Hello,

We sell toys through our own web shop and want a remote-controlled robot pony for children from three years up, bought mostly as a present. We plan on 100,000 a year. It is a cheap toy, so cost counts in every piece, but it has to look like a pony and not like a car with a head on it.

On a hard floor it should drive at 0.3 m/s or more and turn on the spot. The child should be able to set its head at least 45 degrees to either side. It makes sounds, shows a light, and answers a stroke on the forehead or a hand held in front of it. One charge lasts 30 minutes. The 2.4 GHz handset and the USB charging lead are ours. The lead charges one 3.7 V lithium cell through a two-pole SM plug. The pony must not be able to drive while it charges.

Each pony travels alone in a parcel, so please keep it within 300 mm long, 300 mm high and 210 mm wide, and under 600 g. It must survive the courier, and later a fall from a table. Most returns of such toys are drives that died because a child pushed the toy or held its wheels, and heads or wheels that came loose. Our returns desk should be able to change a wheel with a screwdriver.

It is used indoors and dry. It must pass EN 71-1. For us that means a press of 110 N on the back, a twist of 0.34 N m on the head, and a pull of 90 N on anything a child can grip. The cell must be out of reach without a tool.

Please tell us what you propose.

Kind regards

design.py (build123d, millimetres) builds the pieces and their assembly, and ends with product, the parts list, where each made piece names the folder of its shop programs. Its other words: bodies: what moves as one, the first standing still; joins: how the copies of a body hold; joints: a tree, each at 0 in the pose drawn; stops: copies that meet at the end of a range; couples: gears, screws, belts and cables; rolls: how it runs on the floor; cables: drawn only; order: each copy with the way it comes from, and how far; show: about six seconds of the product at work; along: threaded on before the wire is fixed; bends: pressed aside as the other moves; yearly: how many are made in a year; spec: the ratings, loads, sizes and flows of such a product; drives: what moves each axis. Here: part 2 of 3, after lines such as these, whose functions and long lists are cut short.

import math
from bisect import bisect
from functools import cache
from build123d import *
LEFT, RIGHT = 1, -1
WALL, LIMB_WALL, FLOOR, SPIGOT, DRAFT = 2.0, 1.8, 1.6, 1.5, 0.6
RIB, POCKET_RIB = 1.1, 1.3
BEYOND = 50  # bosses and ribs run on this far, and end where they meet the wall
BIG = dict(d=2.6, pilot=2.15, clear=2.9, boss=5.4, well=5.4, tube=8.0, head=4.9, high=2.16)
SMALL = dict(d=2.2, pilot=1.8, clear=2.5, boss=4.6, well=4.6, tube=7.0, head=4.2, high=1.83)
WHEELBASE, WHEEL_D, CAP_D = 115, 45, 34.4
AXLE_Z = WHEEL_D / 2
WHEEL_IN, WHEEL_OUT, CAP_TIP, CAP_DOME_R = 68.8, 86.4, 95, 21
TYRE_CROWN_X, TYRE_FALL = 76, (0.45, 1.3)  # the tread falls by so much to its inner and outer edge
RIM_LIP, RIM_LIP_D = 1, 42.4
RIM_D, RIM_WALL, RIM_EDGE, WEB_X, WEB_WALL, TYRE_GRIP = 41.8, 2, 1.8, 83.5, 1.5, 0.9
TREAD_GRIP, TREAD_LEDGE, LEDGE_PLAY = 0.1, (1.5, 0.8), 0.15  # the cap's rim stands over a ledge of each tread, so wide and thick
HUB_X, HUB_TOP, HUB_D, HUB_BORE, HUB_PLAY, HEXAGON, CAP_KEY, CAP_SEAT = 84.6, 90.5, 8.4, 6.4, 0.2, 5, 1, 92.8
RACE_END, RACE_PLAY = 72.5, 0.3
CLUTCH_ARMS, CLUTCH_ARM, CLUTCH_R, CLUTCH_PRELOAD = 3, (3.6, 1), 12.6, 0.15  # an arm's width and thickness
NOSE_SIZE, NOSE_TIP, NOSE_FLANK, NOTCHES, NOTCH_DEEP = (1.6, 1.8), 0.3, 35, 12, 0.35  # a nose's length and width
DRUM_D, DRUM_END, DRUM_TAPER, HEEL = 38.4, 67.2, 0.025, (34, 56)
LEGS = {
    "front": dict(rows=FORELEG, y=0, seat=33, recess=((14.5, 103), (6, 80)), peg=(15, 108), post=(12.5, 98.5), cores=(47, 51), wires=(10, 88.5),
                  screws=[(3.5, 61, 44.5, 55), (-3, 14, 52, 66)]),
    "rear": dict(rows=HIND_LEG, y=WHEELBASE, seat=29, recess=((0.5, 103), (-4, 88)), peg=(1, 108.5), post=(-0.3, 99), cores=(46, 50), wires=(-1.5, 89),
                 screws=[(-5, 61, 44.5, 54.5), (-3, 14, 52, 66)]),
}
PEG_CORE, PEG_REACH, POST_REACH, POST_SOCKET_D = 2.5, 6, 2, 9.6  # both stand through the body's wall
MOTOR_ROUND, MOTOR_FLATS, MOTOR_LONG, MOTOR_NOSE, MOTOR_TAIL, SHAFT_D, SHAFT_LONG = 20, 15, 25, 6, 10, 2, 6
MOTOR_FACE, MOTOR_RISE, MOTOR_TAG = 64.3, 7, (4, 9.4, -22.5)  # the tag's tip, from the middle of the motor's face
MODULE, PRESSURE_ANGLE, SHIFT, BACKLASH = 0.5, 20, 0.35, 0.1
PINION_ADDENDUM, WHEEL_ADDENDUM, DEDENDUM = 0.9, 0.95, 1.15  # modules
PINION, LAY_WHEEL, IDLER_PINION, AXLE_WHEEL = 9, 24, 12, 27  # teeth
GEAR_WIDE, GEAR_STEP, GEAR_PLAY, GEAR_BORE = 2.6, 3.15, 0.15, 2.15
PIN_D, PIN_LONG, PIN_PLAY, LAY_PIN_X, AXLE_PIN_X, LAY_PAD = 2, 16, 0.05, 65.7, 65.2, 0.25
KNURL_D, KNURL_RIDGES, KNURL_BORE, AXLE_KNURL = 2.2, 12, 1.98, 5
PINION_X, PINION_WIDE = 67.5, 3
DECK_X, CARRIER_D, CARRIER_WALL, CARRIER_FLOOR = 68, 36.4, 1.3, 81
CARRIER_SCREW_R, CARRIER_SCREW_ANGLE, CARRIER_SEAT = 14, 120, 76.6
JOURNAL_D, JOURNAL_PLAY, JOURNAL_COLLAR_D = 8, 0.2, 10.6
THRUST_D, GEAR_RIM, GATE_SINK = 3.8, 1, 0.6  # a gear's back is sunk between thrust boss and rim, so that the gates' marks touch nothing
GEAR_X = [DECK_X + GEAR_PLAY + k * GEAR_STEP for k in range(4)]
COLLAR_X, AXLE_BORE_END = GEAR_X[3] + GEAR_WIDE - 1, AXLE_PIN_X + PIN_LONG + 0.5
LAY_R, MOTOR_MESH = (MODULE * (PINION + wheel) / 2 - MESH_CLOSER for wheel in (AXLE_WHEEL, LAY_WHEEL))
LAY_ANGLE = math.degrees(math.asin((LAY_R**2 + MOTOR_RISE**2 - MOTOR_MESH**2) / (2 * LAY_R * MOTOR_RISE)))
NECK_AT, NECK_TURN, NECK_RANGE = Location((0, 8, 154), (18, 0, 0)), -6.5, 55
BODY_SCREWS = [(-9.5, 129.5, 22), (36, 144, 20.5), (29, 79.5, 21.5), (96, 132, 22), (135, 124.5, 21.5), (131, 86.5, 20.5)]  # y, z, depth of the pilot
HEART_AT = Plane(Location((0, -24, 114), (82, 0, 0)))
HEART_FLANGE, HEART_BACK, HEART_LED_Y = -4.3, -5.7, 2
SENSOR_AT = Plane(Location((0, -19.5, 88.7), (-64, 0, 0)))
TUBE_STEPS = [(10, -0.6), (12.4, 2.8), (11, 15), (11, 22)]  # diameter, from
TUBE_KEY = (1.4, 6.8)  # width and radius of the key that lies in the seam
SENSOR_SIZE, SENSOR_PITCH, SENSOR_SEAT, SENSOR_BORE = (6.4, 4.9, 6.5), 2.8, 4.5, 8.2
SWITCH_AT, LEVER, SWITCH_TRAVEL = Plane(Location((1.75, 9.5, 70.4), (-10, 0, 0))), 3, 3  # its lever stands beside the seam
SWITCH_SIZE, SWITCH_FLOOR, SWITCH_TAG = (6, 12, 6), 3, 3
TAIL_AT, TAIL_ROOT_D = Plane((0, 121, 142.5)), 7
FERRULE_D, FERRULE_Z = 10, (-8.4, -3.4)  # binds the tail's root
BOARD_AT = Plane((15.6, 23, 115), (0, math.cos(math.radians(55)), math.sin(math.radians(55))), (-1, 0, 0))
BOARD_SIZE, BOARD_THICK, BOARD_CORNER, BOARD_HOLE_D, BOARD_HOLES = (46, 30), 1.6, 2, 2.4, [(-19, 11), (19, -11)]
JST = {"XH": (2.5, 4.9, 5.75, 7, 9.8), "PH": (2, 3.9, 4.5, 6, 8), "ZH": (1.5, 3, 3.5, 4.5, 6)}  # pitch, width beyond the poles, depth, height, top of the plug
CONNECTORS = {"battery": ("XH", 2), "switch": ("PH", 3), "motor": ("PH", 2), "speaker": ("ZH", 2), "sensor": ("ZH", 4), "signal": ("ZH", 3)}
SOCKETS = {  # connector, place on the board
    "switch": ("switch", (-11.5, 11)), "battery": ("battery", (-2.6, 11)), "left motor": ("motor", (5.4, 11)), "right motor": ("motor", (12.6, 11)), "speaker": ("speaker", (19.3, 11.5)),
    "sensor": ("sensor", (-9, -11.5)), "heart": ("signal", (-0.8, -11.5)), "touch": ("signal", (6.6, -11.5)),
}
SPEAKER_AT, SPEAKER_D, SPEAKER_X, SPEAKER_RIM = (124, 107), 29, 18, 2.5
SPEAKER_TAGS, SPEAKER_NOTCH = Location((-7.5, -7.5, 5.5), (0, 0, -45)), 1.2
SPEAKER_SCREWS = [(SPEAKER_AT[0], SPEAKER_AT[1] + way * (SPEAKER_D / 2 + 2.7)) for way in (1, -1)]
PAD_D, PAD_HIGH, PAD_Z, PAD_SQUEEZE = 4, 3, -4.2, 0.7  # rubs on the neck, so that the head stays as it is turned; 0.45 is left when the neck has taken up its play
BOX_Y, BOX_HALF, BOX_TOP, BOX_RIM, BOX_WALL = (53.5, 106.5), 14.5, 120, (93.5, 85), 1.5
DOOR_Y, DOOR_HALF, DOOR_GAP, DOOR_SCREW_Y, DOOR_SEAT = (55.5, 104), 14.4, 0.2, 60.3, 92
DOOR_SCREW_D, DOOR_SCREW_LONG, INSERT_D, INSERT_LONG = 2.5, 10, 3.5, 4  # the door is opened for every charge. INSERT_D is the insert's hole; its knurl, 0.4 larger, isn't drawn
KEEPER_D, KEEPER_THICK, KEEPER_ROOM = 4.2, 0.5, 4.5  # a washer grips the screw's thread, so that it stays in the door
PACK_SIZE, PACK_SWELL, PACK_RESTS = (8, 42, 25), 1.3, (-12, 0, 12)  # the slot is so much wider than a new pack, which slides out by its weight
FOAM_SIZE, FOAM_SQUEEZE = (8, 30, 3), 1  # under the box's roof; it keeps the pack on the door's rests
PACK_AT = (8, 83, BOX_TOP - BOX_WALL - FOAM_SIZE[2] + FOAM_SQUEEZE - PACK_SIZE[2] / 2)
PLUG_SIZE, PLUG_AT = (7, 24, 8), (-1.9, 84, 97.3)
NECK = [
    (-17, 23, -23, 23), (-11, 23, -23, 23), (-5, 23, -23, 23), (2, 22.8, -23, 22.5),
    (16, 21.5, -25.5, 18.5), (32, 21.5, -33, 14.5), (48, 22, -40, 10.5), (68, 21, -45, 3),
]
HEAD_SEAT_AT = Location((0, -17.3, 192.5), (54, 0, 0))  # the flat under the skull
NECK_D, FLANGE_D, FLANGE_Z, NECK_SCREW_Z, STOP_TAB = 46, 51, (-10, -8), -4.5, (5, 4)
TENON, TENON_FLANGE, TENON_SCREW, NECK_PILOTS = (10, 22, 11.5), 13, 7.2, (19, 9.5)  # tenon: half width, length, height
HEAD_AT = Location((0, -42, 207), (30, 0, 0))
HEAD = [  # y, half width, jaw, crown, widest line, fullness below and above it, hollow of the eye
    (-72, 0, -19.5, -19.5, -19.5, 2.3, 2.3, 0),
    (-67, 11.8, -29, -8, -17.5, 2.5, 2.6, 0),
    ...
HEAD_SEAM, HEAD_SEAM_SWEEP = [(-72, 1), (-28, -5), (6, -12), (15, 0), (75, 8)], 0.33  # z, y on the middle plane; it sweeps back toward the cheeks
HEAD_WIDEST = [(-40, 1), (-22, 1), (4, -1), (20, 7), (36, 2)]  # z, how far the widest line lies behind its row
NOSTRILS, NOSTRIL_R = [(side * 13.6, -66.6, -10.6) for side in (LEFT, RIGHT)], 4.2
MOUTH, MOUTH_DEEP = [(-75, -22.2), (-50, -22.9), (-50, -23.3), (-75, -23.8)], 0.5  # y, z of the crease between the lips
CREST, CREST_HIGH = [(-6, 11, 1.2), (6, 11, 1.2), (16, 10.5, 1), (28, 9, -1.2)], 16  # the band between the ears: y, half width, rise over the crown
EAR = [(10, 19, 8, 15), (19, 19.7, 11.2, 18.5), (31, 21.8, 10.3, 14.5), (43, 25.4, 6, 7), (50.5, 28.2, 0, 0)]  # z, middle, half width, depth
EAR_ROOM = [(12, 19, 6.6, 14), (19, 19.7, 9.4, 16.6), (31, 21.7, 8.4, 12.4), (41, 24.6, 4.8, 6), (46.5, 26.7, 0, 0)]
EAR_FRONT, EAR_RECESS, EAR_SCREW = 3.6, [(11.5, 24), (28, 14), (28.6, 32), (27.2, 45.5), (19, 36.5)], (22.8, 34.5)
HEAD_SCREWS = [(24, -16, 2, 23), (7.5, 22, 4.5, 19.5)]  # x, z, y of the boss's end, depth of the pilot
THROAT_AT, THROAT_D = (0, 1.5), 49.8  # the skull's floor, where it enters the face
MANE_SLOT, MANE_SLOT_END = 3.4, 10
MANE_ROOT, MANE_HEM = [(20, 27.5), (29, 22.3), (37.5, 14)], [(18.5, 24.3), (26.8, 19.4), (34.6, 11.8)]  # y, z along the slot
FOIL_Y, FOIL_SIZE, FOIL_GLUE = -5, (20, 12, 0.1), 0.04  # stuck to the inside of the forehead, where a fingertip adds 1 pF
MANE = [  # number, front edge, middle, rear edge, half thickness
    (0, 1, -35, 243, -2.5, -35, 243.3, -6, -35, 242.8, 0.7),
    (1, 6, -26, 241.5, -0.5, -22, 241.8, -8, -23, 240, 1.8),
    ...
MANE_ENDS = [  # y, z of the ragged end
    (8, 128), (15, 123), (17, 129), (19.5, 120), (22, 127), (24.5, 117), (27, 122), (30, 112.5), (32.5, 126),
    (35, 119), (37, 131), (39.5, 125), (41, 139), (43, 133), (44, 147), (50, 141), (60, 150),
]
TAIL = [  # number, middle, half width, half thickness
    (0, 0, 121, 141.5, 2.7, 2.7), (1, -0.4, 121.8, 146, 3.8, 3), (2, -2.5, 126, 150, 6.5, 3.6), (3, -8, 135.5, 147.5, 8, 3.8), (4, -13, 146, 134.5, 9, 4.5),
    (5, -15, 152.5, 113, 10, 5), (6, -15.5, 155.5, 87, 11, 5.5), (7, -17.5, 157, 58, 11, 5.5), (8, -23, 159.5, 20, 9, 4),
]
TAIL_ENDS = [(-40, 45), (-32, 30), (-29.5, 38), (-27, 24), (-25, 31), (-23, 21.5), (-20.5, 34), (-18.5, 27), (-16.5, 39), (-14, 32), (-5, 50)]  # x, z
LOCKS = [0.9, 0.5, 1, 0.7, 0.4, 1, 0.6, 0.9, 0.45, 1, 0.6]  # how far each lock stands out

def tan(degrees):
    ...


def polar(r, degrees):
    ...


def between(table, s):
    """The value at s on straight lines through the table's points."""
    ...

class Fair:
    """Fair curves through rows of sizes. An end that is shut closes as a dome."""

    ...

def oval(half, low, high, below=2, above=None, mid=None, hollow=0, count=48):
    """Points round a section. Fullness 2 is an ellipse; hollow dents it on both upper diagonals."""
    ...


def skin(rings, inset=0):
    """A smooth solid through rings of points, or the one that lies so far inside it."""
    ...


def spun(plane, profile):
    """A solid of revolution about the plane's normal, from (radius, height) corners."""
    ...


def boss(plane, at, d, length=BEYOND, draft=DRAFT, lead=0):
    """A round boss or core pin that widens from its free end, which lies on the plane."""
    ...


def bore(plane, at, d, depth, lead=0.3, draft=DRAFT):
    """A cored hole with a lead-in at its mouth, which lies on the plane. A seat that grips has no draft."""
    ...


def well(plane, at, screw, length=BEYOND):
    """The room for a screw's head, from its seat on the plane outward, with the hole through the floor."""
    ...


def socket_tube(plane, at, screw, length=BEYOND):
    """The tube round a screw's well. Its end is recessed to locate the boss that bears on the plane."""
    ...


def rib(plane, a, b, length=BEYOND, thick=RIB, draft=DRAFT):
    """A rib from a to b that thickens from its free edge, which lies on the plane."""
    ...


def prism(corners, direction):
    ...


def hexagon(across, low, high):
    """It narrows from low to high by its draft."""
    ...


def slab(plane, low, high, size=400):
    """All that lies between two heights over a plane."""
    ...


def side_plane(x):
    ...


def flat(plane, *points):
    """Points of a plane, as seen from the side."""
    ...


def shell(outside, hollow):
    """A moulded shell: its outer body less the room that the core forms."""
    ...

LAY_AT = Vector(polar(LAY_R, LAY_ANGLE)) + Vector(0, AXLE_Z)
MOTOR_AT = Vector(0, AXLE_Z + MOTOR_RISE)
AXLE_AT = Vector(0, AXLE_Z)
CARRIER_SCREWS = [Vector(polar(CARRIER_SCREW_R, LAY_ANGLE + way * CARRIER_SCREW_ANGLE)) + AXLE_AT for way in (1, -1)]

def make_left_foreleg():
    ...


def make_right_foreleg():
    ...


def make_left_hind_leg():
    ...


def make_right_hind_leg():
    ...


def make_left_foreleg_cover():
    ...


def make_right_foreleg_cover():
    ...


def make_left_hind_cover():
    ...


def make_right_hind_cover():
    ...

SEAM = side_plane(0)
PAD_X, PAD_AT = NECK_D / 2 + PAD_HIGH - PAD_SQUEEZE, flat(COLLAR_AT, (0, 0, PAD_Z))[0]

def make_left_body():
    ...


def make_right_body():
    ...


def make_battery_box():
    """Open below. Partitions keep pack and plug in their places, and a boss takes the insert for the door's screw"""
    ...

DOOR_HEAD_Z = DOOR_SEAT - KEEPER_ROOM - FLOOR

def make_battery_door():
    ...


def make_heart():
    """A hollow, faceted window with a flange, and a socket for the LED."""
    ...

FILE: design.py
def make_sensor_tube():
    """A clear stepped tube; its nose is the bezel, and both lenses of the sensor look out through it."""
    ((nose, start), (body, shoulder), (tail, step), (_, end)), r = TUBE_STEPS, SENSOR_BORE / 2
    with BuildPart() as tube:
        with BuildSketch(Plane.XZ) as profile:
            Polygon((nose / 2 - 0.05, start), (nose / 2, shoulder), (body / 2 - 0.12, shoulder), (body / 2, step), (tail / 2, step), (tail / 2 - 0.08, end),
                    (r + 0.4, end), (r + 0.2, end - 0.3), (r, SENSOR_SEAT), (2.6, SENSOR_SEAT), (3, start), align=None)
            fillet(profile.vertices().group_by(Axis.Y)[0], 0.6)
        revolve(axis=Axis.Z)
        add(rib(Plane.XY.offset(end), (0, r + 0.9), (0, TUBE_KEY[1]), step - end, TUBE_KEY[0]))
    return tube.part


# ---------------------------------------------------------------- neck

NAPE = Plane(NECK_AT.inverse() * HEAD_SEAT_AT)


@cache
def neck_skin(inset=0):
    rows = Fair(NECK)
    return skin([[Vector(x, y, z) for x, y in oval(*rows(z), count=36)] for z in rows.stations(24)], inset)


def over_neck(drop):
    """All above the neck's roof, which falls a little from the seam for draft."""
    fall = 40 * tan(DRAFT)
    return NAPE * prism([(40, -60, -drop - fall), (40, -60, 60), (-40, -60, 60), (-40, -60, -drop + fall)], (0, 120, 0))


def tenon(inset=0, rise=0):
    """The hollow tongue that slides into the skull's slot."""
    half, long, high = TENON
    return rib(side_plane(half - inset), *flat(NAPE, (0, 0, -1 - inset), (0, 0, high + rise)), -half - 3, long - 2 * inset)


NECK_SCREWS = [(0, NECK_SCREW_Z), flat(NAPE, (0, 0, TENON_SCREW))[0]]


@cache
def neck_outside(side):
    """A flange runs in the collar, and the tenon's ledges lie on the skull's floor. The right half has the wells and the stop tab."""
    (low, high), (half, long, _) = FLANGE_Z, TENON
    with BuildPart() as part:
        add(neck_skin())
        add([over_neck(0.05), slab(Plane.XY, -25, low + 1)], mode=Mode.SUBTRACT)
        add(spun(Plane.XY, [(0, low - 1), (FLANGE_D / 2, low + 0.1), (FLANGE_D / 2, high - 0.2), (0, high + 1)]))
        add([tenon(), rib(side_plane(TENON_FLANGE), *flat(NAPE, (0, 0.3 - long / 2, WALL + 0.95), (0, long / 2 - 0.3, WALL + 0.95)), -4, 1.7)])
        split(bisect_by=side_plane(-4))
        if side == RIGHT:
            add(rib(side_plane(NECK_D / 2), (0, low + 0.5), (0, low - STOP_TAB[1]), -NECK_D / 2 - 3, STOP_TAB[0]))
            add([well(side_plane(SPIGOT + FLOOR), at, SMALL) for at in NECK_SCREWS], mode=Mode.SUBTRACT)
    return part.part


@cache
def neck_hollow(side):
    """Open at both ends for the wire, with two screw bosses."""
    with BuildPart() as room:
        add(neck_skin(LIMB_WALL))
        add(over_neck(LIMB_WALL), mode=Mode.SUBTRACT)
        add([tenon(LIMB_WALL, 2), slab(SEAM, -60, 0)])
        if side == RIGHT:
            add([socket_tube(side_plane(SPIGOT), at, SMALL) for at in NECK_SCREWS], mode=Mode.SUBTRACT)
        else:
            add([boss(side_plane(-SPIGOT), at, SMALL["boss"], lead=0.3) for at in NECK_SCREWS], mode=Mode.SUBTRACT)
            add([bore(side_plane(-SPIGOT), at, SMALL["pilot"], depth) for at, depth in zip(NECK_SCREWS, NECK_PILOTS)])
    return room.part


def make_left_neck():
    return shell(neck_outside(LEFT), neck_hollow(LEFT))


def make_right_neck():
    return mirror(shell(neck_outside(RIGHT), neck_hollow(RIGHT)), Plane.YZ)


# ---------------------------------------------------------------- head

JAW = Plane(HEAD_AT.inverse() * HEAD_SEAT_AT)


def head_plane(y):
    """Across the head; its normal points to the muzzle."""
    return Plane.XZ.offset(-y)


def head_seam(x, z):
    return between(HEAD_SEAM, z) + HEAD_SEAM_SWEEP * abs(x)


@cache
def head_skin(inset=0):
    rows, widest = Fair(HEAD, (True, True)), Fair(HEAD_WIDEST)
    ring = lambda y, half, jaw, crown, mid, below, above, hollow: [Vector(x, y + widest(z)[0] * math.exp(-(((y - 4) / 22) ** 2)), z) for x, z in oval(half, jaw, crown, below, above, mid, hollow)]
    return skin([ring(y, *rows(y)) for y in rows.stations(50)], inset)


def crown(y):
    """The top of the head on its middle plane."""
    return Fair(HEAD, (True, True))(y)[2]


def crest():
    """The raised band in which the mane's slot lies; it sinks into the back of the head."""
    rows = Fair(CREST)
    ring = lambda y, half, rise: [Vector(x, y, z) for x, z in oval(half, crown(y) + rise - CREST_HIGH, crown(y) + rise, 3.5, count=32)]
    return skin([ring(y, *rows(y)) for y in rows.stations(12)])


@cache
def ear_skin(kind):
    """The left ear: its "back", the "room" in that, or its flat "front"."""
    rows = Fair(EAR_ROOM if kind == "room" else EAR, (False, True))

    def ring(z, middle, half, depth):
        depth, full = (EAR_FRONT * min(half / 4, 1) ** 0.5, 4) if kind == "front" else (max(depth, half), 2.1)
        points, start = oval(half, -depth, depth, full, count=40), 10 if kind == "front" else 30
        return [Vector(middle + x, head_seam(middle + x, max(z, HEAD_SEAM[-2][0])) + y, z) for x, y in points[start:] + points[:start]]

    return skin([ring(z, *rows(z)) for z in rows.stations(26, 0.07)])


@cache
def face_zone():
    """All that lies before the head's seam and above its flat underside."""
    outline = [(0, y, z) for z, y in [*HEAD_SEAM, (HEAD_SEAM[-1][0], -140), (HEAD_SEAM[0][0], -140)]]
    half = prism(outline, (80, 80 * HEAD_SEAM_SWEEP, 0))
    return half.fuse(half.mirror(Plane.YZ)) - slab(JAW, -100, 0)


@cache
def skull_zone():
    return Solid.make_box(156, 210, 143, Plane((-78, -120, -70))) - face_zone()


def head_screws():
    return [(way * x, z, y, depth, screw) for (x, z, y, depth), screw in zip(HEAD_SCREWS, (BIG, SMALL)) for way in (1, -1)]


EAR_BOSS_Y = head_seam(*EAR_SCREW) + 4.5


@cache
def face_outside():
    """Muzzle, mouth, nostrils and brow, cut flat at the throat."""
    with BuildPart() as part:
        add(head_skin())
        split(bisect_by=JAW)
        with Locations(*NOSTRILS):
            Sphere(NOSTRIL_R, rotation=(0, 20, 0), mode=Mode.SUBTRACT)
        add(prism([(-25, y, z) for y, z in MOUTH], (50, 0, 0)) - head_skin(MOUTH_DEEP), mode=Mode.SUBTRACT)
    return part.part


@cache
def face_hollow():
    """Four bosses take the skull's screws, and the wall follows the nostrils."""
    stop = JAW.from_local_coords((0, -TENON[1] / 2 - 0.35, WALL + 0.5))
    with BuildPart() as room:
        add(head_skin(WALL))
        with Locations(*NOSTRILS):  # a dome behind each
            Sphere(NOSTRIL_R + FLOOR, rotation=(0, 20, 0), mode=Mode.SUBTRACT)
        add([skull_zone(), boss(JAW.offset(-1), THROAT_AT, THROAT_D + 0.5, WALL + 2)])
        add([boss(head_plane(y), (x, z), screw["boss"], lead=0.3) for x, z, y, _, screw in head_screws()], mode=Mode.SUBTRACT)
        add(rib(head_plane(stop.Y), (0, stop.Z), (0, -40), 80) & slab(JAW, 0, 60), mode=Mode.SUBTRACT)  # keel that keeps the neck's tenon in its slot
        add([bore(head_plane(y), (x, z), screw["pilot"], depth) for x, z, y, depth, screw in head_screws()])
    return room.part


def make_face_shell():
    return shell(face_outside(), face_hollow())


def both_ears(shape):
    return [shape, shape.mirror(Plane.YZ)]


@cache
def skull_outside():
    """The back of the head and of both ears, with the crest and six wells for screws."""
    with BuildPart() as part:
        add(head_skin())
        add(crest())
        add(both_ears(ear_skin("back").split(head_plane(-5), Keep.BOTTOM)))
        split(bisect_by=JAW)
        add([well(head_plane(y + FLOOR), (x, z), screw, -BEYOND) for x, z, y, _, screw in head_screws()], mode=Mode.SUBTRACT)
        add(both_ears(well(head_plane(EAR_BOSS_Y + FLOOR), EAR_SCREW, SMALL, -20)), mode=Mode.SUBTRACT)
    return part.part


@cache
def skull_hollow():
    """Its floor has the slot for the neck's tenon, and its crown the slot for the mane."""
    half, long, _ = TENON
    with BuildPart() as room:
        add(head_skin(WALL))
        add(both_ears(ear_skin("room").split(head_plane(-5), Keep.BOTTOM)))
        split(bisect_by=JAW.offset(WALL))
        add(face_zone())
        add(boss(JAW.offset(-1), THROAT_AT, THROAT_D, WALL + 1), mode=Mode.SUBTRACT)  # the underside runs on to the throat
        add([socket_tube(head_plane(y), (x, z), screw, -BEYOND) for x, z, y, _, screw in head_screws()], mode=Mode.SUBTRACT)
        add(both_ears(socket_tube(head_plane(EAR_BOSS_Y), EAR_SCREW, SMALL, -14)), mode=Mode.SUBTRACT)
        add(JAW * prism([(x, y, -1) for x, y in ((half + 0.1, long / 2 + 0.25), (half + 0.7, -40), (-half - 0.7, -40), (-half - 0.1, long / 2 + 0.25))], (0, 0, WALL + 1.5)))
        add(rib(head_plane(48), (0, MANE_SLOT_END), (0, 36), 50, MANE_SLOT - 0.4))
    return room.part


def make_skull():
    return shell(skull_outside(), skull_hollow())


EAR_AT = Plane((0, HEAD_SEAM[-2][1], HEAD_SEAM[-2][0]), (1, HEAD_SEAM_SWEEP, 0), Vector(1, HEAD_SEAM_SWEEP, 0).cross(Vector(0, HEAD_SEAM[-1][1] - HEAD_SEAM[-2][1], HEAD_SEAM[-1][0] - HEAD_SEAM[-2][0])))


@cache
def ear_outside():
    """The front of the left ear: a rim round a shallow hollow."""
    corners = [Vector(x, head_seam(x, max(z, HEAD_SEAM[-2][0])), z) for x, z in EAR_RECESS]
    with BuildPart() as part:
        add(ear_skin("front"))
        with BuildSketch(EAR_AT.offset(EAR_FRONT - 1.5)) as hollow:
            Polygon(*[tuple(EAR_AT.to_local_coords(p - Vector(0, EAR_FRONT - 1.5, 0)))[:2] for p in corners], align=None)
            fillet(hollow.vertices().sort_by(Axis.Y)[-1], 0.9)
            fillet([v for v in hollow.vertices() if 15 < v.Y < 24], 30)
        extrude(amount=2, taper=-25, mode=Mode.SUBTRACT)
        add(ear_boss())
    return part.part


def ear_boss():
    return boss(head_plane(EAR_BOSS_Y), EAR_SCREW, SMALL["boss"], 7, lead=0.3) & slab(EAR_AT, -10, 0.6)


@cache
def ear_zone():
    """All that lies behind an ear's front, and the forehead on which it stands."""
    return slab(EAR_AT, -60, 0.05, 200) + head_skin(-0.15)


@cache
def ear_hollow():
    with BuildPart() as room:
        add(ear_zone())
        add(ear_boss(), mode=Mode.SUBTRACT)
        add(bore(head_plane(EAR_BOSS_Y), EAR_SCREW, SMALL["pilot"], 5.6))
    return room.part


@cache
def ear():
    return shell(ear_outside(), ear_hollow())


def make_left_ear():
    return ear()


def make_right_ear():
    return mirror(ear(), Plane.YZ)


# ---------------------------------------------------------------- gears and wheels; each has its axis along z, and z is the pony's x


def toothed(teeth, shift):
    """An involute gear's outline, with a tooth on the x axis."""
    pitch, involute = MODULE * teeth / 2, lambda a: math.degrees(math.tan(a) - a)
    base, root = pitch * math.cos(math.radians(PRESSURE_ANGLE)), pitch + MODULE * (shift - DEDENDUM)
    tip = pitch + MODULE * (shift + (PINION_ADDENDUM if shift > 0 else WHEEL_ADDENDUM))
    thick = MODULE * (math.pi / 2 + 2 * shift * tan(PRESSURE_ANGLE)) - BACKLASH / 2
    half = lambda r: math.degrees(thick / 2 / pitch) + involute(math.radians(PRESSURE_ANGLE)) - involute(math.acos(min(base / r, 1)))
    start = max(base, root)
    radii = [root] * (root < base) + [start + (tip - start) * share for share in (0.05, 0.35, 0.7, 1)]
    edges = []
    for k in range(teeth):
        at, step = 360 * k / teeth, 360 / teeth
        rise, fall = ([polar(r, at + way * half(r)) for r in radii] for way in (-1, 1))
        edges += [Edge.make_spline(rise), Edge.make_line(rise[-1], fall[-1]), Edge.make_spline(fall[::-1]), Edge.make_line(fall[0], polar(radii[0], at + step - half(radii[0])))]
    return Face(Wire(edges))


def through(d, low, high):
    """A bore with a lead-in at both ends."""
    return spun(Plane.XY, [(0, low), (d / 2 + 0.15, low), (d / 2, low + 0.15), (d / 2, high - 0.15), (d / 2 + 0.15, high), (0, high)])


def sunk_web(teeth):
    """The inner and outer radius of the recess in a gear's back."""
    return THRUST_D / 2, MODULE * (teeth / 2 - SHIFT - DEDENDUM) - GEAR_RIM


def gate_recess(teeth, back):
    inner, outer = sunk_web(teeth)
    return spun(Plane.XY.offset(back), [(inner, 0), (outer, 0), (outer - 0.2, GATE_SINK), (inner + 0.2, GATE_SINK)])


def compound_gear(wheel, pinion):
    """A wheel and its pinion in one, running on a steel pin."""
    long = 2 * GEAR_STEP - GEAR_PLAY
    with BuildPart() as gear:
        extrude(toothed(wheel, -SHIFT), GEAR_WIDE)
        extrude(toothed(pinion, SHIFT), long)
        add([through(GEAR_BORE, 0, long), gate_recess(wheel, 0)], mode=Mode.SUBTRACT)
    return gear.part

def make_motor_pinion():
    with BuildPart() as gear:
        extrude(toothed(PINION, SHIFT), PINION_WIDE)
        add(through(KNURL_BORE, 0, PINION_WIDE), mode=Mode.SUBTRACT)
    return gear.part


def make_lay_gear():
    return compound_gear(LAY_WHEEL, PINION)


def make_idler_gear():
    return compound_gear(AXLE_WHEEL, IDLER_PINION)


CLUTCH_X = HUB_X + WEB_WALL + HUB_PLAY


def stub():
    """Journal, seat for the wheel and hexagon for its clutch, bored for the axle pin and the cap's screw."""
    r, collar_r, face = (JOURNAL_D - JOURNAL_PLAY) / 2, JOURNAL_COLLAR_D / 2, GEAR_X[3] + GEAR_WIDE
    end = HUB_TOP - CAP_KEY - 0.3
    with BuildPart() as part:
        add(spun(Plane.XY, [(0, face), (collar_r, face), (collar_r, CARRIER_FLOOR - GEAR_PLAY), (r, CARRIER_FLOOR - GEAR_PLAY), (r - 0.03, HUB_X - 0.1), (r - 0.13, HUB_X), (0, HUB_X)]))
        add(boss(Plane.XY.offset(CLUTCH_X), (0, 0), HUB_BORE - HUB_PLAY, HUB_X - CLUTCH_X, 0, 0.1))
        add(hexagon(HEXAGON - 0.1, CLUTCH_X, end))
        add([bore(Plane.XY.offset(face), (0, 0), GEAR_BORE, AXLE_BORE_END - face, 0.01, 0), bore(Plane.XY.offset(end), (0, 0), SMALL["pilot"], face - end, 0.2)], mode=Mode.SUBTRACT)
    return part.part


def make_output_gear():
    """Last gear of a rear wheel, in one with the wheel's journal."""
    with BuildPart() as gear:
        extrude(toothed(AXLE_WHEEL, -SHIFT).moved(Pos(Z=GEAR_X[3])), GEAR_WIDE)
        add([bore(Plane.XY.offset(GEAR_X[3]), (0, 0), GEAR_BORE, GEAR_WIDE, 0.15, 0), gate_recess(AXLE_WHEEL, GEAR_X[3])], mode=Mode.SUBTRACT)
        add(stub())
    return gear.part


def make_spindle():
    """Takes the gears' place in a front wheel, which runs free."""
    with BuildPart() as spindle:
        add(boss(Plane.XY.offset(GEAR_X[1]), (0, 0), 4.8, COLLAR_X - GEAR_X[1]))
        add(boss(Plane.XY.offset(COLLAR_X), (0, 0), JOURNAL_COLLAR_D, 1, 0))
        add(bore(Plane.XY.offset(GEAR_X[1]), (0, 0), GEAR_BORE + 0.2, GEAR_X[3] + GEAR_WIDE - GEAR_X[1], 0.2), mode=Mode.SUBTRACT)
        add(stub())
    return spindle.part


def make_gear_carrier():
    """A cup screwed to the ankle: it closes the gears in, and bears the journal, the wheel's rim and the lay pin's end."""
    r, top, slope = CARRIER_D / 2, CARRIER_FLOOR + FLOOR + 0.3, (CARRIER_FLOOR - DRUM_END) * tan(DRAFT)
    screws = [polar(CARRIER_SCREW_R, way * CARRIER_SCREW_ANGLE) for way in (1, -1)]
    with BuildPart() as carrier:
        with BuildSketch(Plane.XZ) as profile:
            Polygon((r - CARRIER_WALL, DRUM_END), (race_radius(DRUM_END), DRUM_END), (race_radius(RACE_END), RACE_END), (r - (RACE_END + 1.5 - DRUM_END) * tan(DRAFT), RACE_END + 1.5),
                    (r - slope - 0.03, top), (JOURNAL_D / 2 + 1.7, top), (JOURNAL_D / 2 + 1.6, HUB_X - 0.25), (JOURNAL_D / 2, HUB_X - 0.25),
                    (JOURNAL_D / 2 + 0.03, CARRIER_FLOOR + 0.3), (JOURNAL_D / 2 + 0.3, CARRIER_FLOOR), (r - CARRIER_WALL - slope, CARRIER_FLOOR), align=None)
            fillet(profile.vertices().sort_by_distance((r, top))[0], 0.8)
        revolve(axis=Axis.Z)
        add([boss(Plane.XY.offset(CARRIER_SEAT), at, SMALL["tube"], CARRIER_FLOOR - CARRIER_SEAT + 0.5) for at in screws])
        add([well(Plane.XY.offset(CARRIER_SEAT + FLOOR), at, SMALL, 6) for at in screws], mode=Mode.SUBTRACT)
        pad = Plane.XY.offset(CARRIER_FLOOR - LAY_PAD)  # bounds the lay gears' end play
        add(boss(pad, (LAY_R, 0), 4, 1))
        add(bore(pad, (LAY_R, 0), PIN_D + PIN_PLAY, LAY_PAD + 1.1, 0.2, 0), mode=Mode.SUBTRACT)
    return carrier.part


WEB_TOP = WEB_X + WEB_WALL
LEDGE_TOP = WEB_TOP + TREAD_LEDGE[1]
CAP_RIM = LEDGE_TOP + LEDGE_PLAY


def rim_radius(x):
    return RIM_D / 2 - (x - WHEEL_IN) * tan(DRAFT)


def race_radius(x):
    return rim_radius(x) - RIM_WALL - RACE_PLAY / 2


def detent(tip, top, long):
    """A nose of the clutch, or its notch: a wedge along the radius, with a flat tip."""
    half = NOSE_SIZE[1] / 2
    side = [(NOSE_TIP / 2, tip), (half, tip + (half - NOSE_TIP / 2) * tan(NOSE_FLANK)), (half + 0.02, top)]
    return prism([(CLUTCH_R - long / 2, y, z) for y, z in side + [(-y, z) for y, z in side[::-1]]], (long, 0, 0))


def make_wheel():
    """A cup over the carrier, with a lip for the tyre and a ring of notches for the clutch."""
    hub_top, bore_r = HUB_X + WEB_WALL, HUB_BORE / 2
    with BuildPart() as wheel:
        with BuildSketch(Plane.XZ) as profile:
            Polygon((rim_radius(WHEEL_IN) - RIM_WALL, WHEEL_IN), (RIM_LIP_D / 2, WHEEL_IN), (RIM_LIP_D / 2 - 0.05, WHEEL_IN + RIM_LIP), (rim_radius(WHEEL_IN + RIM_LIP), WHEEL_IN + RIM_LIP), (rim_radius(WEB_TOP), WEB_TOP),
                    (HUB_D + 0.4, WEB_TOP), (HUB_D - 1.6, hub_top), (bore_r, hub_top), (bore_r, HUB_X + 0.15), (bore_r + 0.15, HUB_X),
                    (HUB_D - 2.1, HUB_X), (HUB_D - 0.1, WEB_X), (rim_radius(WEB_X) - RIM_WALL, WEB_X), align=None)
            fillet(profile.vertices().sort_by_distance((RIM_D / 2, WEB_TOP))[0], RIM_EDGE)
            fillet(profile.vertices().sort_by_distance((RIM_D / 2 - RIM_WALL, WEB_X))[0], 0.5)
            chamfer(profile.vertices().sort_by_distance((RIM_D / 2 - RIM_WALL, WHEEL_IN))[0], 0.3)
        revolve(axis=Axis.Z)
        with PolarLocations(0, NOTCHES):
            add(detent(WEB_TOP - NOTCH_DEEP, CLUTCH_X, NOSE_SIZE[0] + 0.8), mode=Mode.SUBTRACT)
    return wheel.part


def make_clutch():
    """Keyed to the hexagon; its arms drive the wheel by their noses, and click over before a pushed pony strips its gears. It keeps a front wheel on in the same way."""
    wide, thick = CLUTCH_ARM
    with BuildPart() as clutch:
        with BuildSketch(Plane.XY.offset(CLUTCH_X)) as star:
            Circle(HUB_D / 2)
            with PolarLocations(0, CLUTCH_ARMS):
                Rectangle(CLUTCH_R + NOSE_SIZE[0] / 2, wide, align=(Align.MIN, Align.CENTER))
            fillet(star.vertices(), 0.6)
        extrude(amount=thick)
        add(boss(Plane.XY.offset(HUB_TOP), (0, 0), HUB_D - 0.2, CLUTCH_X + thick - HUB_TOP))
        with PolarLocations(0, CLUTCH_ARMS):
            add(detent(WEB_TOP - NOTCH_DEEP - CLUTCH_PRELOAD, CLUTCH_X, NOSE_SIZE[0]))
        add(hexagon(HEXAGON, CLUTCH_X, HUB_TOP), mode=Mode.SUBTRACT)
    return clutch.part


def tread(grip):
    """A crowned sleeve, so much smaller inside than the wheel, with a ledge under the cap's rim."""
    r, inside, ledge = WHEEL_D / 2, WHEEL_IN + RIM_LIP, CAP_D / 2 - TREAD_LEDGE[0]
    with BuildPart() as sleeve:
        with BuildSketch(Plane.XZ) as profile:
            with BuildLine():
                crown = ThreePointArc((r - TYRE_FALL[0], inside), (r, TYRE_CROWN_X), (r - TYRE_FALL[1], WHEEL_OUT))
                Polyline(crown @ 1, (CAP_D / 2 + 0.3, WHEEL_OUT), (CAP_D / 2 + 0.3, LEDGE_TOP), (ledge, LEDGE_TOP), (ledge, WEB_TOP),
                         (rim_radius(WEB_TOP) - grip / 2, WEB_TOP), (rim_radius(inside) - grip / 2, inside), crown @ 0)
            make_face()
            fillet(profile.vertices().sort_by_distance((r, WHEEL_OUT))[0], 1.8)
            fillet(profile.vertices().sort_by_distance((r, inside))[0], 0.7)
            fillet(profile.vertices().sort_by_distance((rim_radius(WEB_TOP), WEB_TOP))[0], RIM_EDGE)
        revolve(axis=Axis.Z)
    return sleeve.part


def make_rear_tyre():
    """Soft, for grip: 2% under size, and stretched onto its wheel."""
    return tread(TYRE_GRIP)


def make_front_tyre():
    """Hard and slippery, as it slides sideways in turns, and pressed onto its wheel."""
    return tread(TREAD_GRIP)


def make_hub_cap():
    """A dome whose screw clamps the clutch on its shoulder. The cap is keyed to the clutch, and the clutch to the hexagon, so no drag reaches the screw."""
    r, seat, thick = CAP_D / 2, SMALL["well"] / 2, 1.5
    with BuildPart() as cap:
        with BuildSketch(Plane.XZ):
            with BuildLine():
                dome = RadiusArc((seat, CAP_TIP - 0.1), (r - 0.05, WHEEL_OUT), CAP_DOME_R)
                under = RadiusArc((seat + 1.4, CAP_TIP - 0.3 - thick), (r - thick, CAP_RIM), CAP_DOME_R - thick)
                Polyline(dome @ 1, (r, CAP_RIM), under @ 1)
                Polyline(under @ 0, (seat + 1.3, HUB_TOP), (SMALL["clear"] / 2, HUB_TOP), (SMALL["clear"] / 2, CAP_SEAT), (seat - 0.05, CAP_SEAT), dome @ 0)
            make_face()
        revolve(axis=Axis.Z)
        add(hexagon(HEXAGON - 0.25, HUB_TOP, HUB_TOP - CAP_KEY) - boss(Plane.XY.offset(HUB_TOP), (0, 0), SMALL["clear"], -2 * CAP_KEY, 0))
    return cap.part


def make_board():
    with BuildPart() as board:
        with BuildSketch():
            RectangleRounded(*BOARD_SIZE, BOARD_CORNER)
            with Locations(*BOARD_HOLES):
                Circle(BOARD_HOLE_D / 2, mode=Mode.SUBTRACT)
        extrude(amount=BOARD_THICK)
    return board.part


# ---------------------------------------------------------------- bought parts


def cross_recess(head, high):
    with BuildPart() as recess:
        with BuildSketch(Plane.XY.offset(high)):
            Rectangle(0.55 * head, 0.13 * head)
            Rectangle(0.13 * head, 0.55 * head)
        extrude(amount=-0.5 * high)
    return recess.part


def tapping(screw, long):
    """A cross-head tapping screw."""
    d, head, high = screw["d"], screw["head"], screw["high"]
    with BuildPart() as part:
        add(spun(Plane.XY, [(0, -long), (0.1 * d, -long), (d / 2, 0.8 * d - long), (d / 2, 0), (head / 2, 0), (head / 2, 0.58 * high), (0.34 * head, high), (0, high)]))
        add(cross_recess(head, high), mode=Mode.SUBTRACT)
    return part.part


def make_washer_screw():
    with BuildPart() as screw:
        add(tapping(SMALL, 6.5))
        Cylinder(3.9, 0.6, align=(Align.CENTER, Align.CENTER, Align.MIN))
    return screw.part


def make_door_screw():
    d, long = DOOR_SCREW_D, DOOR_SCREW_LONG
    with BuildPart() as screw:
        add(spun(Plane.XY, [(0, -long), (d / 2 - 0.3, -long), (d / 2, 0.3 - long), (d / 2, 0), (d, 0), (d, 0.9), (0.6 * d, 2.1), (0, 2.1)]))
        add(cross_recess(2 * d, 2.1), mode=Mode.SUBTRACT)
    return screw.part


def on_door_screw(d, long):
    """The insert or the washer, from z = 0 down."""
    with BuildPart() as ring:
        with BuildSketch():
            Circle(d / 2)
            Circle(DOOR_SCREW_D / 2, mode=Mode.SUBTRACT)
        extrude(amount=-long)
    return ring.part


def knurl(low, high):
    """Straight ridges, rolled up on a 2 mm pin or shaft."""
    corners = [polar((KNURL_D, PIN_D - 0.1)[k % 2] / 2, 180 * k / KNURL_RIDGES) for k in range(2 * KNURL_RIDGES)]
    return prism([(x, y, low) for x, y in corners], (0, 0, high - low))


def make_lay_pin():
    with BuildPart() as pin:
        Cylinder(PIN_D / 2, PIN_LONG, align=(Align.CENTER, Align.CENTER, Align.MIN))
        chamfer(pin.edges().filter_by(GeomType.CIRCLE), 0.2)
    return pin.part


def make_axle_pin():
    with BuildPart() as pin:
        add(make_lay_pin())
        add(knurl(0.5, AXLE_KNURL))
    return pin.part


def make_motor():
    """130 can: 20 over the rounds, 15 over the flats; front face on z = 0."""
    with BuildPart() as motor:
        with BuildSketch():
            Circle(MOTOR_ROUND / 2)
            Rectangle(MOTOR_ROUND, MOTOR_FLATS, mode=Mode.INTERSECT)
        extrude(amount=-MOTOR_LONG)
        add([boss(Plane.XY, (0, 0), MOTOR_NOSE, 1.6, 0), boss(Plane.XY.offset(-MOTOR_LONG), (0, 0), MOTOR_TAIL, -2, 0)])
        with Locations(*[(way * MOTOR_TAG[0], *MOTOR_TAG[1:]) for way in (1, -1)]):  # solder tags
            Box(1.6, 2, 0.4, align=(Align.CENTER, Align.MAX, Align.CENTER))
        add(boss(Plane.XY.offset(2), (0, 0), SHAFT_D + 0.1, -20, 0), mode=Mode.SUBTRACT)
    return motor.part


def make_motor_shaft():
    with BuildPart() as shaft:
        with Locations((0, 0, SHAFT_LONG)):
            Cylinder(SHAFT_D / 2, SHAFT_LONG + 17.9, align=(Align.CENTER, Align.CENTER, Align.MAX))
        chamfer(shaft.edges().sort_by(Axis.Z)[-1], 0.2)
        add(knurl(PINION_X - MOTOR_FACE + 0.2, SHAFT_LONG - 0.3))
    return shaft.part


def rounded_block(size, edge):
    with BuildPart() as block:
        Box(*size)
        fillet(block.edges().filter_by(Axis.Y), edge)
    return block.part


def make_speaker():
    """Cone, rim and magnet; the cone faces the slots in the rump."""
    r = SPEAKER_D / 2
    with BuildPart() as speaker:
        add(spun(Plane.XY, [(0, 1.2), (r - 6, 2.2), (r - 2, 0.4), (r - 2, 0), (r, 0), (r, SPEAKER_RIM), (r - 2.5, SPEAKER_RIM), (7.5, 5), (7.5, 8.5), (6.5, 8.5), (6.5, 9), (0, 9)]))
        with Locations((-r, 0, 0)):  # notch in the rim
            Box(2 * SPEAKER_NOTCH, RIB + 0.3, 3 * SPEAKER_RIM, mode=Mode.SUBTRACT)
        with Locations(SPEAKER_TAGS):  # tag strip
            Box(8, 2, 2.4, align=(Align.CENTER, Align.CENTER, Align.MAX))
    return speaker.part


def make_switch():
    wide, long, high = SWITCH_SIZE
    with BuildPart() as case:
        with Locations((0, 0, SWITCH_FLOOR + high / 2)):
            Box(wide, long, high)
        with Locations((0, 0, SWITCH_FLOOR)):
            Box(LEVER + 0.1, LEVER + SWITCH_TRAVEL, 6, mode=Mode.SUBTRACT)
        with Locations(*[(0, y, SWITCH_FLOOR + high + SWITCH_TAG / 2) for y in (-SWITCH_TRAVEL, 0, SWITCH_TRAVEL)]):  # solder tags
            Box(1, 0.4, SWITCH_TAG)
    return case.part


def make_switch_lever():
    with BuildPart() as lever:
        with Locations((0, 0, SWITCH_FLOOR + 2.97)):
            Box(LEVER, LEVER, 11.8, align=(Align.CENTER, Align.CENTER, Align.MAX))
    return lever.part


def lamp(d, high):
    """A leaded lamp, its flange on z = 0."""
    with BuildPart() as part:
        Cylinder(d / 2, high, align=(Align.CENTER, Align.CENTER, Align.MIN))
        fillet(part.edges().sort_by(Axis.Z)[-1], 0.49 * d)
        Cylinder(d / 2 + 0.4, 1, align=(Align.CENTER, Align.CENTER, Align.MIN))
        Box(3, 0.5, 4, align=(Align.CENTER, Align.CENTER, Align.MAX))
    return part.part


def make_sensor():
    """Two lenses lie sunk in its face, on z = 0, each with a pair of leads behind."""
    with BuildPart() as sensor:
        Box(*SENSOR_SIZE, align=(Align.CENTER, Align.CENTER, Align.MIN))
        with GridLocations(SENSOR_PITCH, 0, 2, 1):
            Cylinder(1.1, 1, mode=Mode.SUBTRACT)
            with Locations((0, 0, SENSOR_SIZE[2])):
                Box(0.5, 3, 4, align=(Align.CENTER, Align.CENTER, Align.MIN))
    return sensor.part


def connector_size(kind):
    """Width, depth and height of the header, and the top of its plug."""
    series, poles = kind
    pitch, ends, *sizes = JST[series]
    return (poles - 1) * pitch + ends, *sizes


@cache
def socket(kind):
    """A JST header, with its keyway."""
    wide, deep, high, _ = connector_size(kind)
    with BuildPart() as header:
        Box(wide, deep, high, align=(Align.CENTER, Align.CENTER, Align.MIN))
        with BuildSketch(Plane.XY.offset(high)):
            Rectangle(wide - 1, deep - 1)
            Rectangle(1.2, deep, align=(Align.CENTER, Align.MIN))
        extrude(amount=1.5 - high, mode=Mode.SUBTRACT)
    return header.part


@cache
def lead_plug(kind):
    """Its housing, with the key."""
    wide, deep, _, top = connector_size(kind)
    with BuildPart() as plug:
        with BuildSketch(Plane.XY.offset(1.5)):
            Rectangle(wide - 1.05, deep - 1.05)
            Rectangle(1.1, deep / 2, align=(Align.CENTER, Align.MIN))
        extrude(amount=top - 1.5)
        with Locations((0, 0, top)):
            Box(wide - 0.1, deep, 1, align=(Align.CENTER, Align.CENTER, Align.MAX))
    return plug.part


def make_foam():
    with BuildPart() as foam:
        Box(*FOAM_SIZE, align=(Align.CENTER, Align.CENTER, Align.MAX))
    return foam.part


def make_pad():
    with BuildPart() as pad:
        Cone(PAD_D / 2 - 0.4, PAD_D / 2, PAD_HIGH, align=(Align.CENTER, Align.CENTER, Align.MAX))
    return pad.part


def on_forehead(x, y):
    """Where the foil lies on its glue, inside the forehead's wall."""
    wall = max(head_skin(WALL).faces(), key=lambda face: face.geom_type != GeomType.PLANE)
    return max((point for point, _ in wall.find_intersection_points(Axis((x, y, 0), (0, 0, 1)))), key=lambda point: point.Z) - Vector(0, 0, FOIL_GLUE)


def make_foil():
    """It takes the curve of the wall."""
    (wide, long, thick), shares = FOIL_SIZE, [k / 8 - 0.5 for k in range(9)]
    face = Face.make_surface_from_array_of_points([[on_forehead(wide * u, FOIL_Y + long * v) for u in shares] for v in shares], 0.005, min_deg=3)
    with BuildPart() as foil:
        add(Solid.extrude(face, (0, 0, -thick)))
    return foil.part


def combed(share, along):
    """How far the hair stands out, at a share of the way round a tress: locks with creases between them."""
    k, rest = divmod(share * len(LOCKS) + 0.35 * math.sin(5 * along + 17 * share), 1)
    return LOCKS[int(k) % len(LOCKS)] * math.sin(math.pi * rest) ** 1.5


def tress(sections):
    """Hair through sections that each have a face and a back."""
    return Solid.make_loft([Wire([Edge.make_spline(points, parameters=list(range(len(points)))) for points in section]) for section in sections])


TURNED = NECK_AT * Rot(Z=NECK_TURN)
HEAD_PLACE = TURNED * NECK_AT.inverse() * HEAD_AT


def make_mane():
    """A weft that comes out of the skull's slot and falls over the left shoulder."""
    rows = Fair(MANE)

    def ring(s):
        *points, thick = rows(s)
        front, middle, rear = (Vector(points[k : k + 3]) for k in (0, 3, 6))
        across, bow = (rear - front) / 2, middle - (front + rear) / 2
        out = (bow - across * (bow.dot(across) / across.dot(across))).normalized()
        place = lambda u, rise: middle + across * u - bow * u * u + out * (rise * (1 - u * u) ** 0.4)
        face = [place(k / 28 - 1, thick * 0.6 + min(thick * 0.5, 1.5) * combed(k / 56, s / 9)) for k in range(57)]
        return face, [face[-1], *(place(1 - k / 4, -thick * 0.7) for k in range(1, 8)), face[0]]

    with BuildPart() as mane:
        add(tress([ring(s) for s in rows.stations(16)]))
        add(prism([(15, y, z) for y, z in [*MANE_ENDS, (MANE_ENDS[-1][0], 100), (MANE_ENDS[0][0], 100)]], (45, 0, 0)), mode=Mode.SUBTRACT)
        with BuildSketch(Plane(HEAD_PLACE * Plane.YZ.location)):  # the sewn root, in the skull's slot
            with BuildLine(mode=Mode.PRIVATE) as slot:
                ThreePointArc(*MANE_ROOT)
            SlotArc(slot.line.edge(), 6.5)
        extrude(amount=MANE_SLOT / 2 + 0.15, both=True)
        with BuildSketch(Plane(HEAD_PLACE * Plane.YZ.location)):  # the tape's hem, which can't pass the slot
            with BuildLine(mode=Mode.PRIVATE) as hem:
                ThreePointArc(*MANE_HEM)
            SlotArc(hem.line.edge(), 2.4)
        extrude(amount=MANE_SLOT / 2 + 1.3, both=True)
    return mane.part


def make_tail():
    """A tress that rises from the rump and hangs to the right."""
    rows = Fair(TAIL)

    def ring(s):
        (*at, wide, thick), ahead, behind = rows(s), rows(s + 0.05), rows(s - 0.05)
        plane = Plane(at, z_dir=Vector(ahead[:3]) - Vector(behind[:3]))
        across = (Vector(1, 0, 0) - plane.z_dir * plane.z_dir.X).normalized()
        stand = lambda k: min(s / 2, 1) * 0.9 * (combed(k / 56, s / 8) - 0.5)
        points = [plane.origin + across * ((wide + stand(k)) * u) + plane.z_dir.cross(across) * ((thick + stand(k)) * v) for k, (u, v) in enumerate(oval(1, -1, 1, count=56))]
        return points[:29], points[28:] + points[:1]

    with BuildPart() as tail:
        add(tress([ring(s) for s in rows.stations(25)]))
        add(prism([(x, 140, z) for x, z in [*TAIL_ENDS, (TAIL_ENDS[-1][0], 10), (TAIL_ENDS[0][0], 10)]], (0, 40, 0)), mode=Mode.SUBTRACT)
        add(boss(TAIL_AT.offset(FERRULE_Z[0]), (0, 0), TAIL_ROOT_D, 0.8 - FERRULE_Z[0], 0))  # the root
    return tail.part


def make_ferrule():
    with BuildPart() as ferrule:
        with BuildSketch():
            Circle(FERRULE_D / 2)
            Circle(TAIL_ROOT_D / 2 - 0.3, mode=Mode.SUBTRACT)
        extrude(amount=FERRULE_Z[1] - FERRULE_Z[0])
    return ferrule.part


# ---------------------------------------------------------------- assembly


def along_x(side, x, y, z, turn=0, way=1):
    """A place whose z axis points outward on that side (inward if way is -1), turned from +y toward +z."""
    return Plane((side * x, y, z), (0, *polar(1, turn)), (side * way, 0, 0)).location


def mate(turn, teeth, other_teeth, toward):
    """The turn of the gear that lies in that direction and meshes with a gear of that turn."""
    return toward + 180 - (180 - teeth * (toward - turn)) / other_teeth


TO_MOTOR = math.degrees(math.atan2(*tuple(MOTOR_AT - LAY_AT)[1::-1]))
TURN_C = mate(0, AXLE_WHEEL, PINION, LAY_ANGLE)
TURN_B = mate(TURN_C, LAY_WHEEL, IDLER_PINION, LAY_ANGLE + 180)
TURN_A = mate(TURN_B, AXLE_WHEEL, PINION, LAY_ANGLE)
TURN_MOTOR = mate(TURN_A, LAY_WHEEL, PINION, TO_MOTOR)
SIDES = (LEFT, RIGHT)
CORNERS = [(side, leg) for leg in LEGS.values() for side in SIDES]  # front left, front right, rear left, rear right
AXLES = [along_x(side, 0, leg["y"], AXLE_Z) for side, leg in CORNERS]
MOTOR_PLACES = [along_x(side, MOTOR_FACE, WHEELBASE, MOTOR_AT.Y, 90 - 90 * side) for side in SIDES]  # tags upward
SOCKET_PLACES = {name: BOARD_AT.location * Pos(*at, BOARD_THICK) for name, (_, at) in SOCKETS.items()}
SPEAKER_PLACE = along_x(LEFT, SPEAKER_X, *SPEAKER_AT, way=-1)
LED_PLACE = HEART_AT.location * Pos(0, HEART_LED_Y, HEART_BACK - 1)
SENSOR_PLACE = SENSOR_AT.location * Pos(Z=SENSOR_SEAT)


def in_drive(x, at, turn=0):
    return [along_x(side, x, WHEELBASE + at.X, at.Y, turn) for side in SIDES]


def on_board(connector):
    return [SOCKET_PLACES[name] for name, (its, _) in SOCKETS.items() if its == connector]


if __name__ == "__main__":
    big8, big9, small6, small9, washer_screw = tapping(BIG, 8), tapping(BIG, 9.5), tapping(SMALL, 6.5), tapping(SMALL, 9.5), make_washer_screw()
    carrier, wheel, clutch, cap, spindle = make_gear_carrier(), make_wheel(), make_clutch(), make_hub_cap(), make_spindle()
    front_tyre, rear_tyre = make_front_tyre(), make_rear_tyre()
    pinion, lay_gear, idler, output = make_motor_pinion(), make_lay_gear(), make_idler_gear(), make_output_gear()
    motor, shaft, lay_pin, axle_pin = make_motor(), make_motor_shaft(), make_lay_pin(), make_axle_pin()
    head_screw = lambda x, y, z: HEAD_PLACE * Location((x, y + FLOOR, z), (-90, 0, 0))
    assembly = Compound(children=[
        Location() * make_left_body(),  # Left body-1
        Location() * make_right_body(),  # Right body-1
        *[along_x(RIGHT, SPIGOT + FLOOR, y, z) * big8 for y, z, _ in BODY_SCREWS],  # Body screw
        Location() * make_battery_box(),  # Battery box-1
        Location() * make_battery_door(),  # Battery door-1
        Location((0, DOOR_SCREW_Y, DOOR_SEAT), (180, 0, 0)) * on_door_screw(INSERT_D, INSERT_LONG),  # Door insert-1
        Location((0, DOOR_SCREW_Y, DOOR_SEAT)) * on_door_screw(KEEPER_D, KEEPER_THICK),  # Retaining washer-1
        Location((0, DOOR_SCREW_Y, DOOR_HEAD_Z), (180, 0, 0)) * make_door_screw(),  # Door screw-1
        Location(PACK_AT) * rounded_block(PACK_SIZE, 2),  # Battery-1
        Location((*PACK_AT[:2], BOX_TOP - BOX_WALL)) * make_foam(),  # Foam pad-1
        Location(PLUG_AT) * rounded_block(PLUG_SIZE, 0.6),  # Battery plug-1
        BOARD_AT.location * make_board(),  # Board-1
        *[BOARD_AT.location * Pos(*at, BOARD_THICK) * small6 for at in BOARD_HOLES],  # Board screw
        *[place * socket(CONNECTORS["motor"]) for place in on_board("motor")],  # Socket
        *[place * lead_plug(CONNECTORS["motor"]) for place in on_board("motor")],  # Lead plug
        *[place * socket(CONNECTORS["battery"]) for place in on_board("battery")],  # Battery socket
        *[place * lead_plug(CONNECTORS["battery"]) for place in on_board("battery")],  # Battery lead plug
        *[place * socket(CONNECTORS["switch"]) for place in on_board("switch")],  # Switch socket
        *[place * lead_plug(CONNECTORS["switch"]) for place in on_board("switch")],  # Switch lead plug
        *[place * socket(CONNECTORS["speaker"]) for place in on_board("speaker")],  # Speaker socket
        *[place * lead_plug(CONNECTORS["speaker"]) for place in on_board("speaker")],  # Speaker lead plug
        *[place * socket(CONNECTORS["sensor"]) for place in on_board("sensor")],  # Sensor socket
        *[place * lead_plug(CONNECTORS["sensor"]) for place in on_board("sensor")],  # Sensor lead plug
        *[place * socket(CONNECTORS["signal"]) for place in on_board("signal")],  # Signal socket
        *[place * lead_plug(CONNECTORS["signal"]) for place in on_board("signal")],  # Signal lead plug
        SPEAKER_PLACE * make_speaker(),  # Speaker-1
        *[along_x(LEFT, SPEAKER_X - SPEAKER_RIM, *at, way=-1) * washer_screw for at in SPEAKER_SCREWS],  # Speaker screw
        SWITCH_AT.location * make_switch(),  # Switch-1
        SWITCH_AT.location * Pos(Y=-SWITCH_TRAVEL / 2) * make_switch_lever(),  # Switch lever-1
        HEART_AT.location * make_heart(),  # Heart-1
        LED_PLACE * lamp(3, 5.2),  # Heart LED-1
        SENSOR_AT.location * make_sensor_tube(),  # Sensor tube-1
        SENSOR_PLACE * make_sensor(),  # Infrared sensor-1
        along_x(LEFT, PAD_X, *PAD_AT) * make_pad(),  # Friction pad-1
        Location() * make_tail(),  # Tail-1
        TAIL_AT.offset(FERRULE_Z[0]).location * make_ferrule(),  # Tail ferrule-1
        TURNED * make_left_neck(),  # Left neck-1
        TURNED * make_right_neck(),  # Right neck-1
        *[TURNED * along_x(RIGHT, SPIGOT + FLOOR, *at) * small9 for at in NECK_SCREWS],  # Neck screw
        HEAD_PLACE * make_face_shell(),  # Face shell-1
        HEAD_PLACE * make_skull(),  # Skull-1
        HEAD_PLACE * make_left_ear(),  # Left ear-1
        HEAD_PLACE * make_right_ear(),  # Right ear-1
        *[head_screw(x, y, z) * big8 for x, z, y, _, screw in head_screws() if screw is BIG],  # Cheek screw
        *[head_screw(x, y, z) * small9 for x, z, y, _, screw in head_screws() if screw is SMALL],  # Crown screw

        *[head_screw(side * EAR_SCREW[0], EAR_BOSS_Y, EAR_SCREW[1]) * small6 for side in SIDES],  # Ear screw
        HEAD_PLACE * make_foil(),  # Touch foil-1
        Location() * make_mane(),  # Mane-1
        Location() * make_left_foreleg(),  # Left foreleg-1
        Location() * make_right_foreleg(),  # Right foreleg-1
        Location() * make_left_foreleg_cover(),  # Left foreleg cover-1
        Location() * make_right_foreleg_cover(),  # Right foreleg cover-1
        Pos(Y=WHEELBASE) * make_left_hind_leg(),  # Left hind leg-1
        Pos(Y=WHEELBASE) * make_right_hind_leg(),  # Right hind leg-1
        Pos(Y=WHEELBASE) * make_left_hind_cover(),  # Left hind cover-1
        Pos(Y=WHEELBASE) * make_right_hind_cover(),  # Right hind cover-1
        *[along_x(side, x - FLOOR, leg["y"] + y, z, way=-1) * big8 for side, leg in CORNERS for y, z, x, _ in leg["screws"]],  # Cover screw
        *[along_x(side, leg["seat"] - POST_REACH - WALL, leg["y"] + leg["post"][0], leg["post"][1], way=-1) * big9 for side, leg in CORNERS],  # Leg screw
        *[along_x(side, 0, leg["y"], AXLE_Z, LAY_ANGLE) * carrier for side, leg in CORNERS],  # Gear carrier
        *[along_x(side, CARRIER_SEAT + FLOOR, leg["y"] + at.X, at.Y) * small6 for side, leg in CORNERS for at in CARRIER_SCREWS],  # Carrier screw
        *[place * Pos(Z=AXLE_PIN_X) * axle_pin for place in AXLES],  # Axle pin
        *[place * spindle for place in AXLES[:2]],  # Spindle
        *[place * output for place in AXLES[2:]],  # Output gear
        *[place * motor for place in MOTOR_PLACES],  # Motor
        *[place * shaft for place in in_drive(MOTOR_FACE, MOTOR_AT)],  # Motor shaft
        *[place * pinion for place in in_drive(PINION_X, MOTOR_AT, TURN_MOTOR)],  # Motor pinion
        *[place * lay_pin for place in in_drive(LAY_PIN_X, LAY_AT)],  # Lay pin
        *[place * lay_gear for place in in_drive(GEAR_X[0], LAY_AT, TURN_A) + in_drive(GEAR_X[2], LAY_AT, TURN_C)],  # Lay gear
        *[place * idler for place in in_drive(GEAR_X[1], AXLE_AT, TURN_B)],  # Idler gear
        *[place * wheel for place in AXLES],  # Wheel
        *[place * front_tyre for place in AXLES[:2]],  # Front tyre
        *[place * rear_tyre for place in AXLES[2:]],  # Rear tyre
        *[place * clutch for place in AXLES],  # Clutch
        *[place * cap for place in AXLES],  # Hub cap
        *[place * Pos(Z=CAP_SEAT) * small9 for place in AXLES],  # Cap screw
    ])


# ---------------------------------------------------------------- product

PINK, ROSE, TREAD, WHITE = "#fba3b7 plastic", "#f47f9b plastic", "#f287a3 plastic", "#f3eefa plastic"


def moulded(names, material, finish, **more):
    return {name: {"folder": name.lower().replace(" ", "_"), "material": material, "finish": finish, **more} for name in names}


def unit(name, bought, finish, material, grams, **more):
    return {name: {"bought": bought, "finish": finish, "material": material, "grams": grams, **more}}


def tapping_screws(size, *names):
    return {f"{name} screw": {"bought": f"TAPPING {size}"} for name in names}


MOTOR = "brushed DC motor, 130 size, 3.7 V 0.4 A, 1.3 A stalled, 9500 rpm, with knurled shaft 2 x 6 and 100 nF capacitor"
SWITCH = "slide switch 12 x 6 x 6, one pole, 6 V 3 A, with detent and long lever"
JST_AMPS = {"XH": 3, "PH": 2, "ZH": 1}
CONNECTOR_PIECES = {name: ("Socket", "Lead plug") if name == "motor" else (f"{name.title()} socket", f"{name.title()} lead plug") for name in CONNECTORS}
PIECES = {
    **moulded(["Left body", "Right body", "Battery box", "Battery door", "Left neck", "Right neck", "Face shell", "Skull", "Left ear", "Right ear"], "ABS", PINK),
    **moulded([f"{side} {name}" for side in ("Left", "Right") for name in ("foreleg", "foreleg cover", "hind leg", "hind cover")], "ABS", ROSE),
    **moulded(["Gear carrier"], "acetal (POM)", ROSE),
    **moulded(["Wheel", "Hub cap"], "ABS", WHITE),
    **moulded(["Front tyre"], "PP", TREAD),  # friction about 0.25 on a hard floor
    **moulded(["Rear tyre"], "TPE", TREAD),  # about 0.85
    **moulded(["Motor pinion", "Idler gear", "Output gear", "Spindle"], "PA6", "white plastic"),  # nylon runs on acetal in every mesh and journal, greased
    **moulded(["Lay gear"], "acetal (POM)", "white plastic"),
    **moulded(["Clutch"], "acetal (POM)", "white plastic", flexible=True),
    **moulded(["Heart"], "PC", "#d9688c plastic"),
    **moulded(["Sensor tube"], "PC", "clear"),
    "Board": {"folder": "board", "material": "FR4", "finish": "#b5601c plastic"},
    **tapping_screws("2.6x8", "Body", "Cheek", "Cover"),
    **tapping_screws("2.6x9.5", "Leg"),
    **tapping_screws("2.2x6.5", "Board", "Ear", "Carrier"),
    **tapping_screws("2.2x9.5", "Neck", "Crown", "Cap"),
    **unit("Speaker screw", "washer-head tapping screw 2.2 x 6.5", "zinc steel", "steel", 0.4, threads=[{"male": True, "d": 2.2, "pitch": -0.99, "from": [0, 0, 0], "to": [0, 0, -6.5]}]),
    "Door screw": {"bought": f"ISO7045 M{DOOR_SCREW_D}x{DOOR_SCREW_LONG}"},
    "Door insert": {"bought": f"INSERT M{DOOR_SCREW_D}x{INSERT_LONG}"},
    **unit("Retaining washer", f"push-on retaining washer for M{DOOR_SCREW_D}, 2.2 bore before fitting", "white plastic", "PA6", 0.01),
    **unit("Axle pin", f"knurled steel pin {PIN_D} x {PIN_LONG}", "steel", "steel", 0.4),
    "Lay pin": {"bought": f"ISO2338 {PIN_D}x{PIN_LONG}"},  # shut in between the blind seats of deck and carrier
    "Heart LED": {"bought": "LED 3"},
    "Friction pad": {"bought": f"FOOT {PAD_D}x{PAD_HIGH}"},
    **unit("Motor", MOTOR, "zinc steel", "steel", 16),
    **unit("Motor shaft", MOTOR, "steel", "steel", 0.6),
    **unit("Switch", SWITCH, "zinc steel", "steel", 1),
    **unit("Switch lever", SWITCH, "black plastic", "PA6", 0.2),
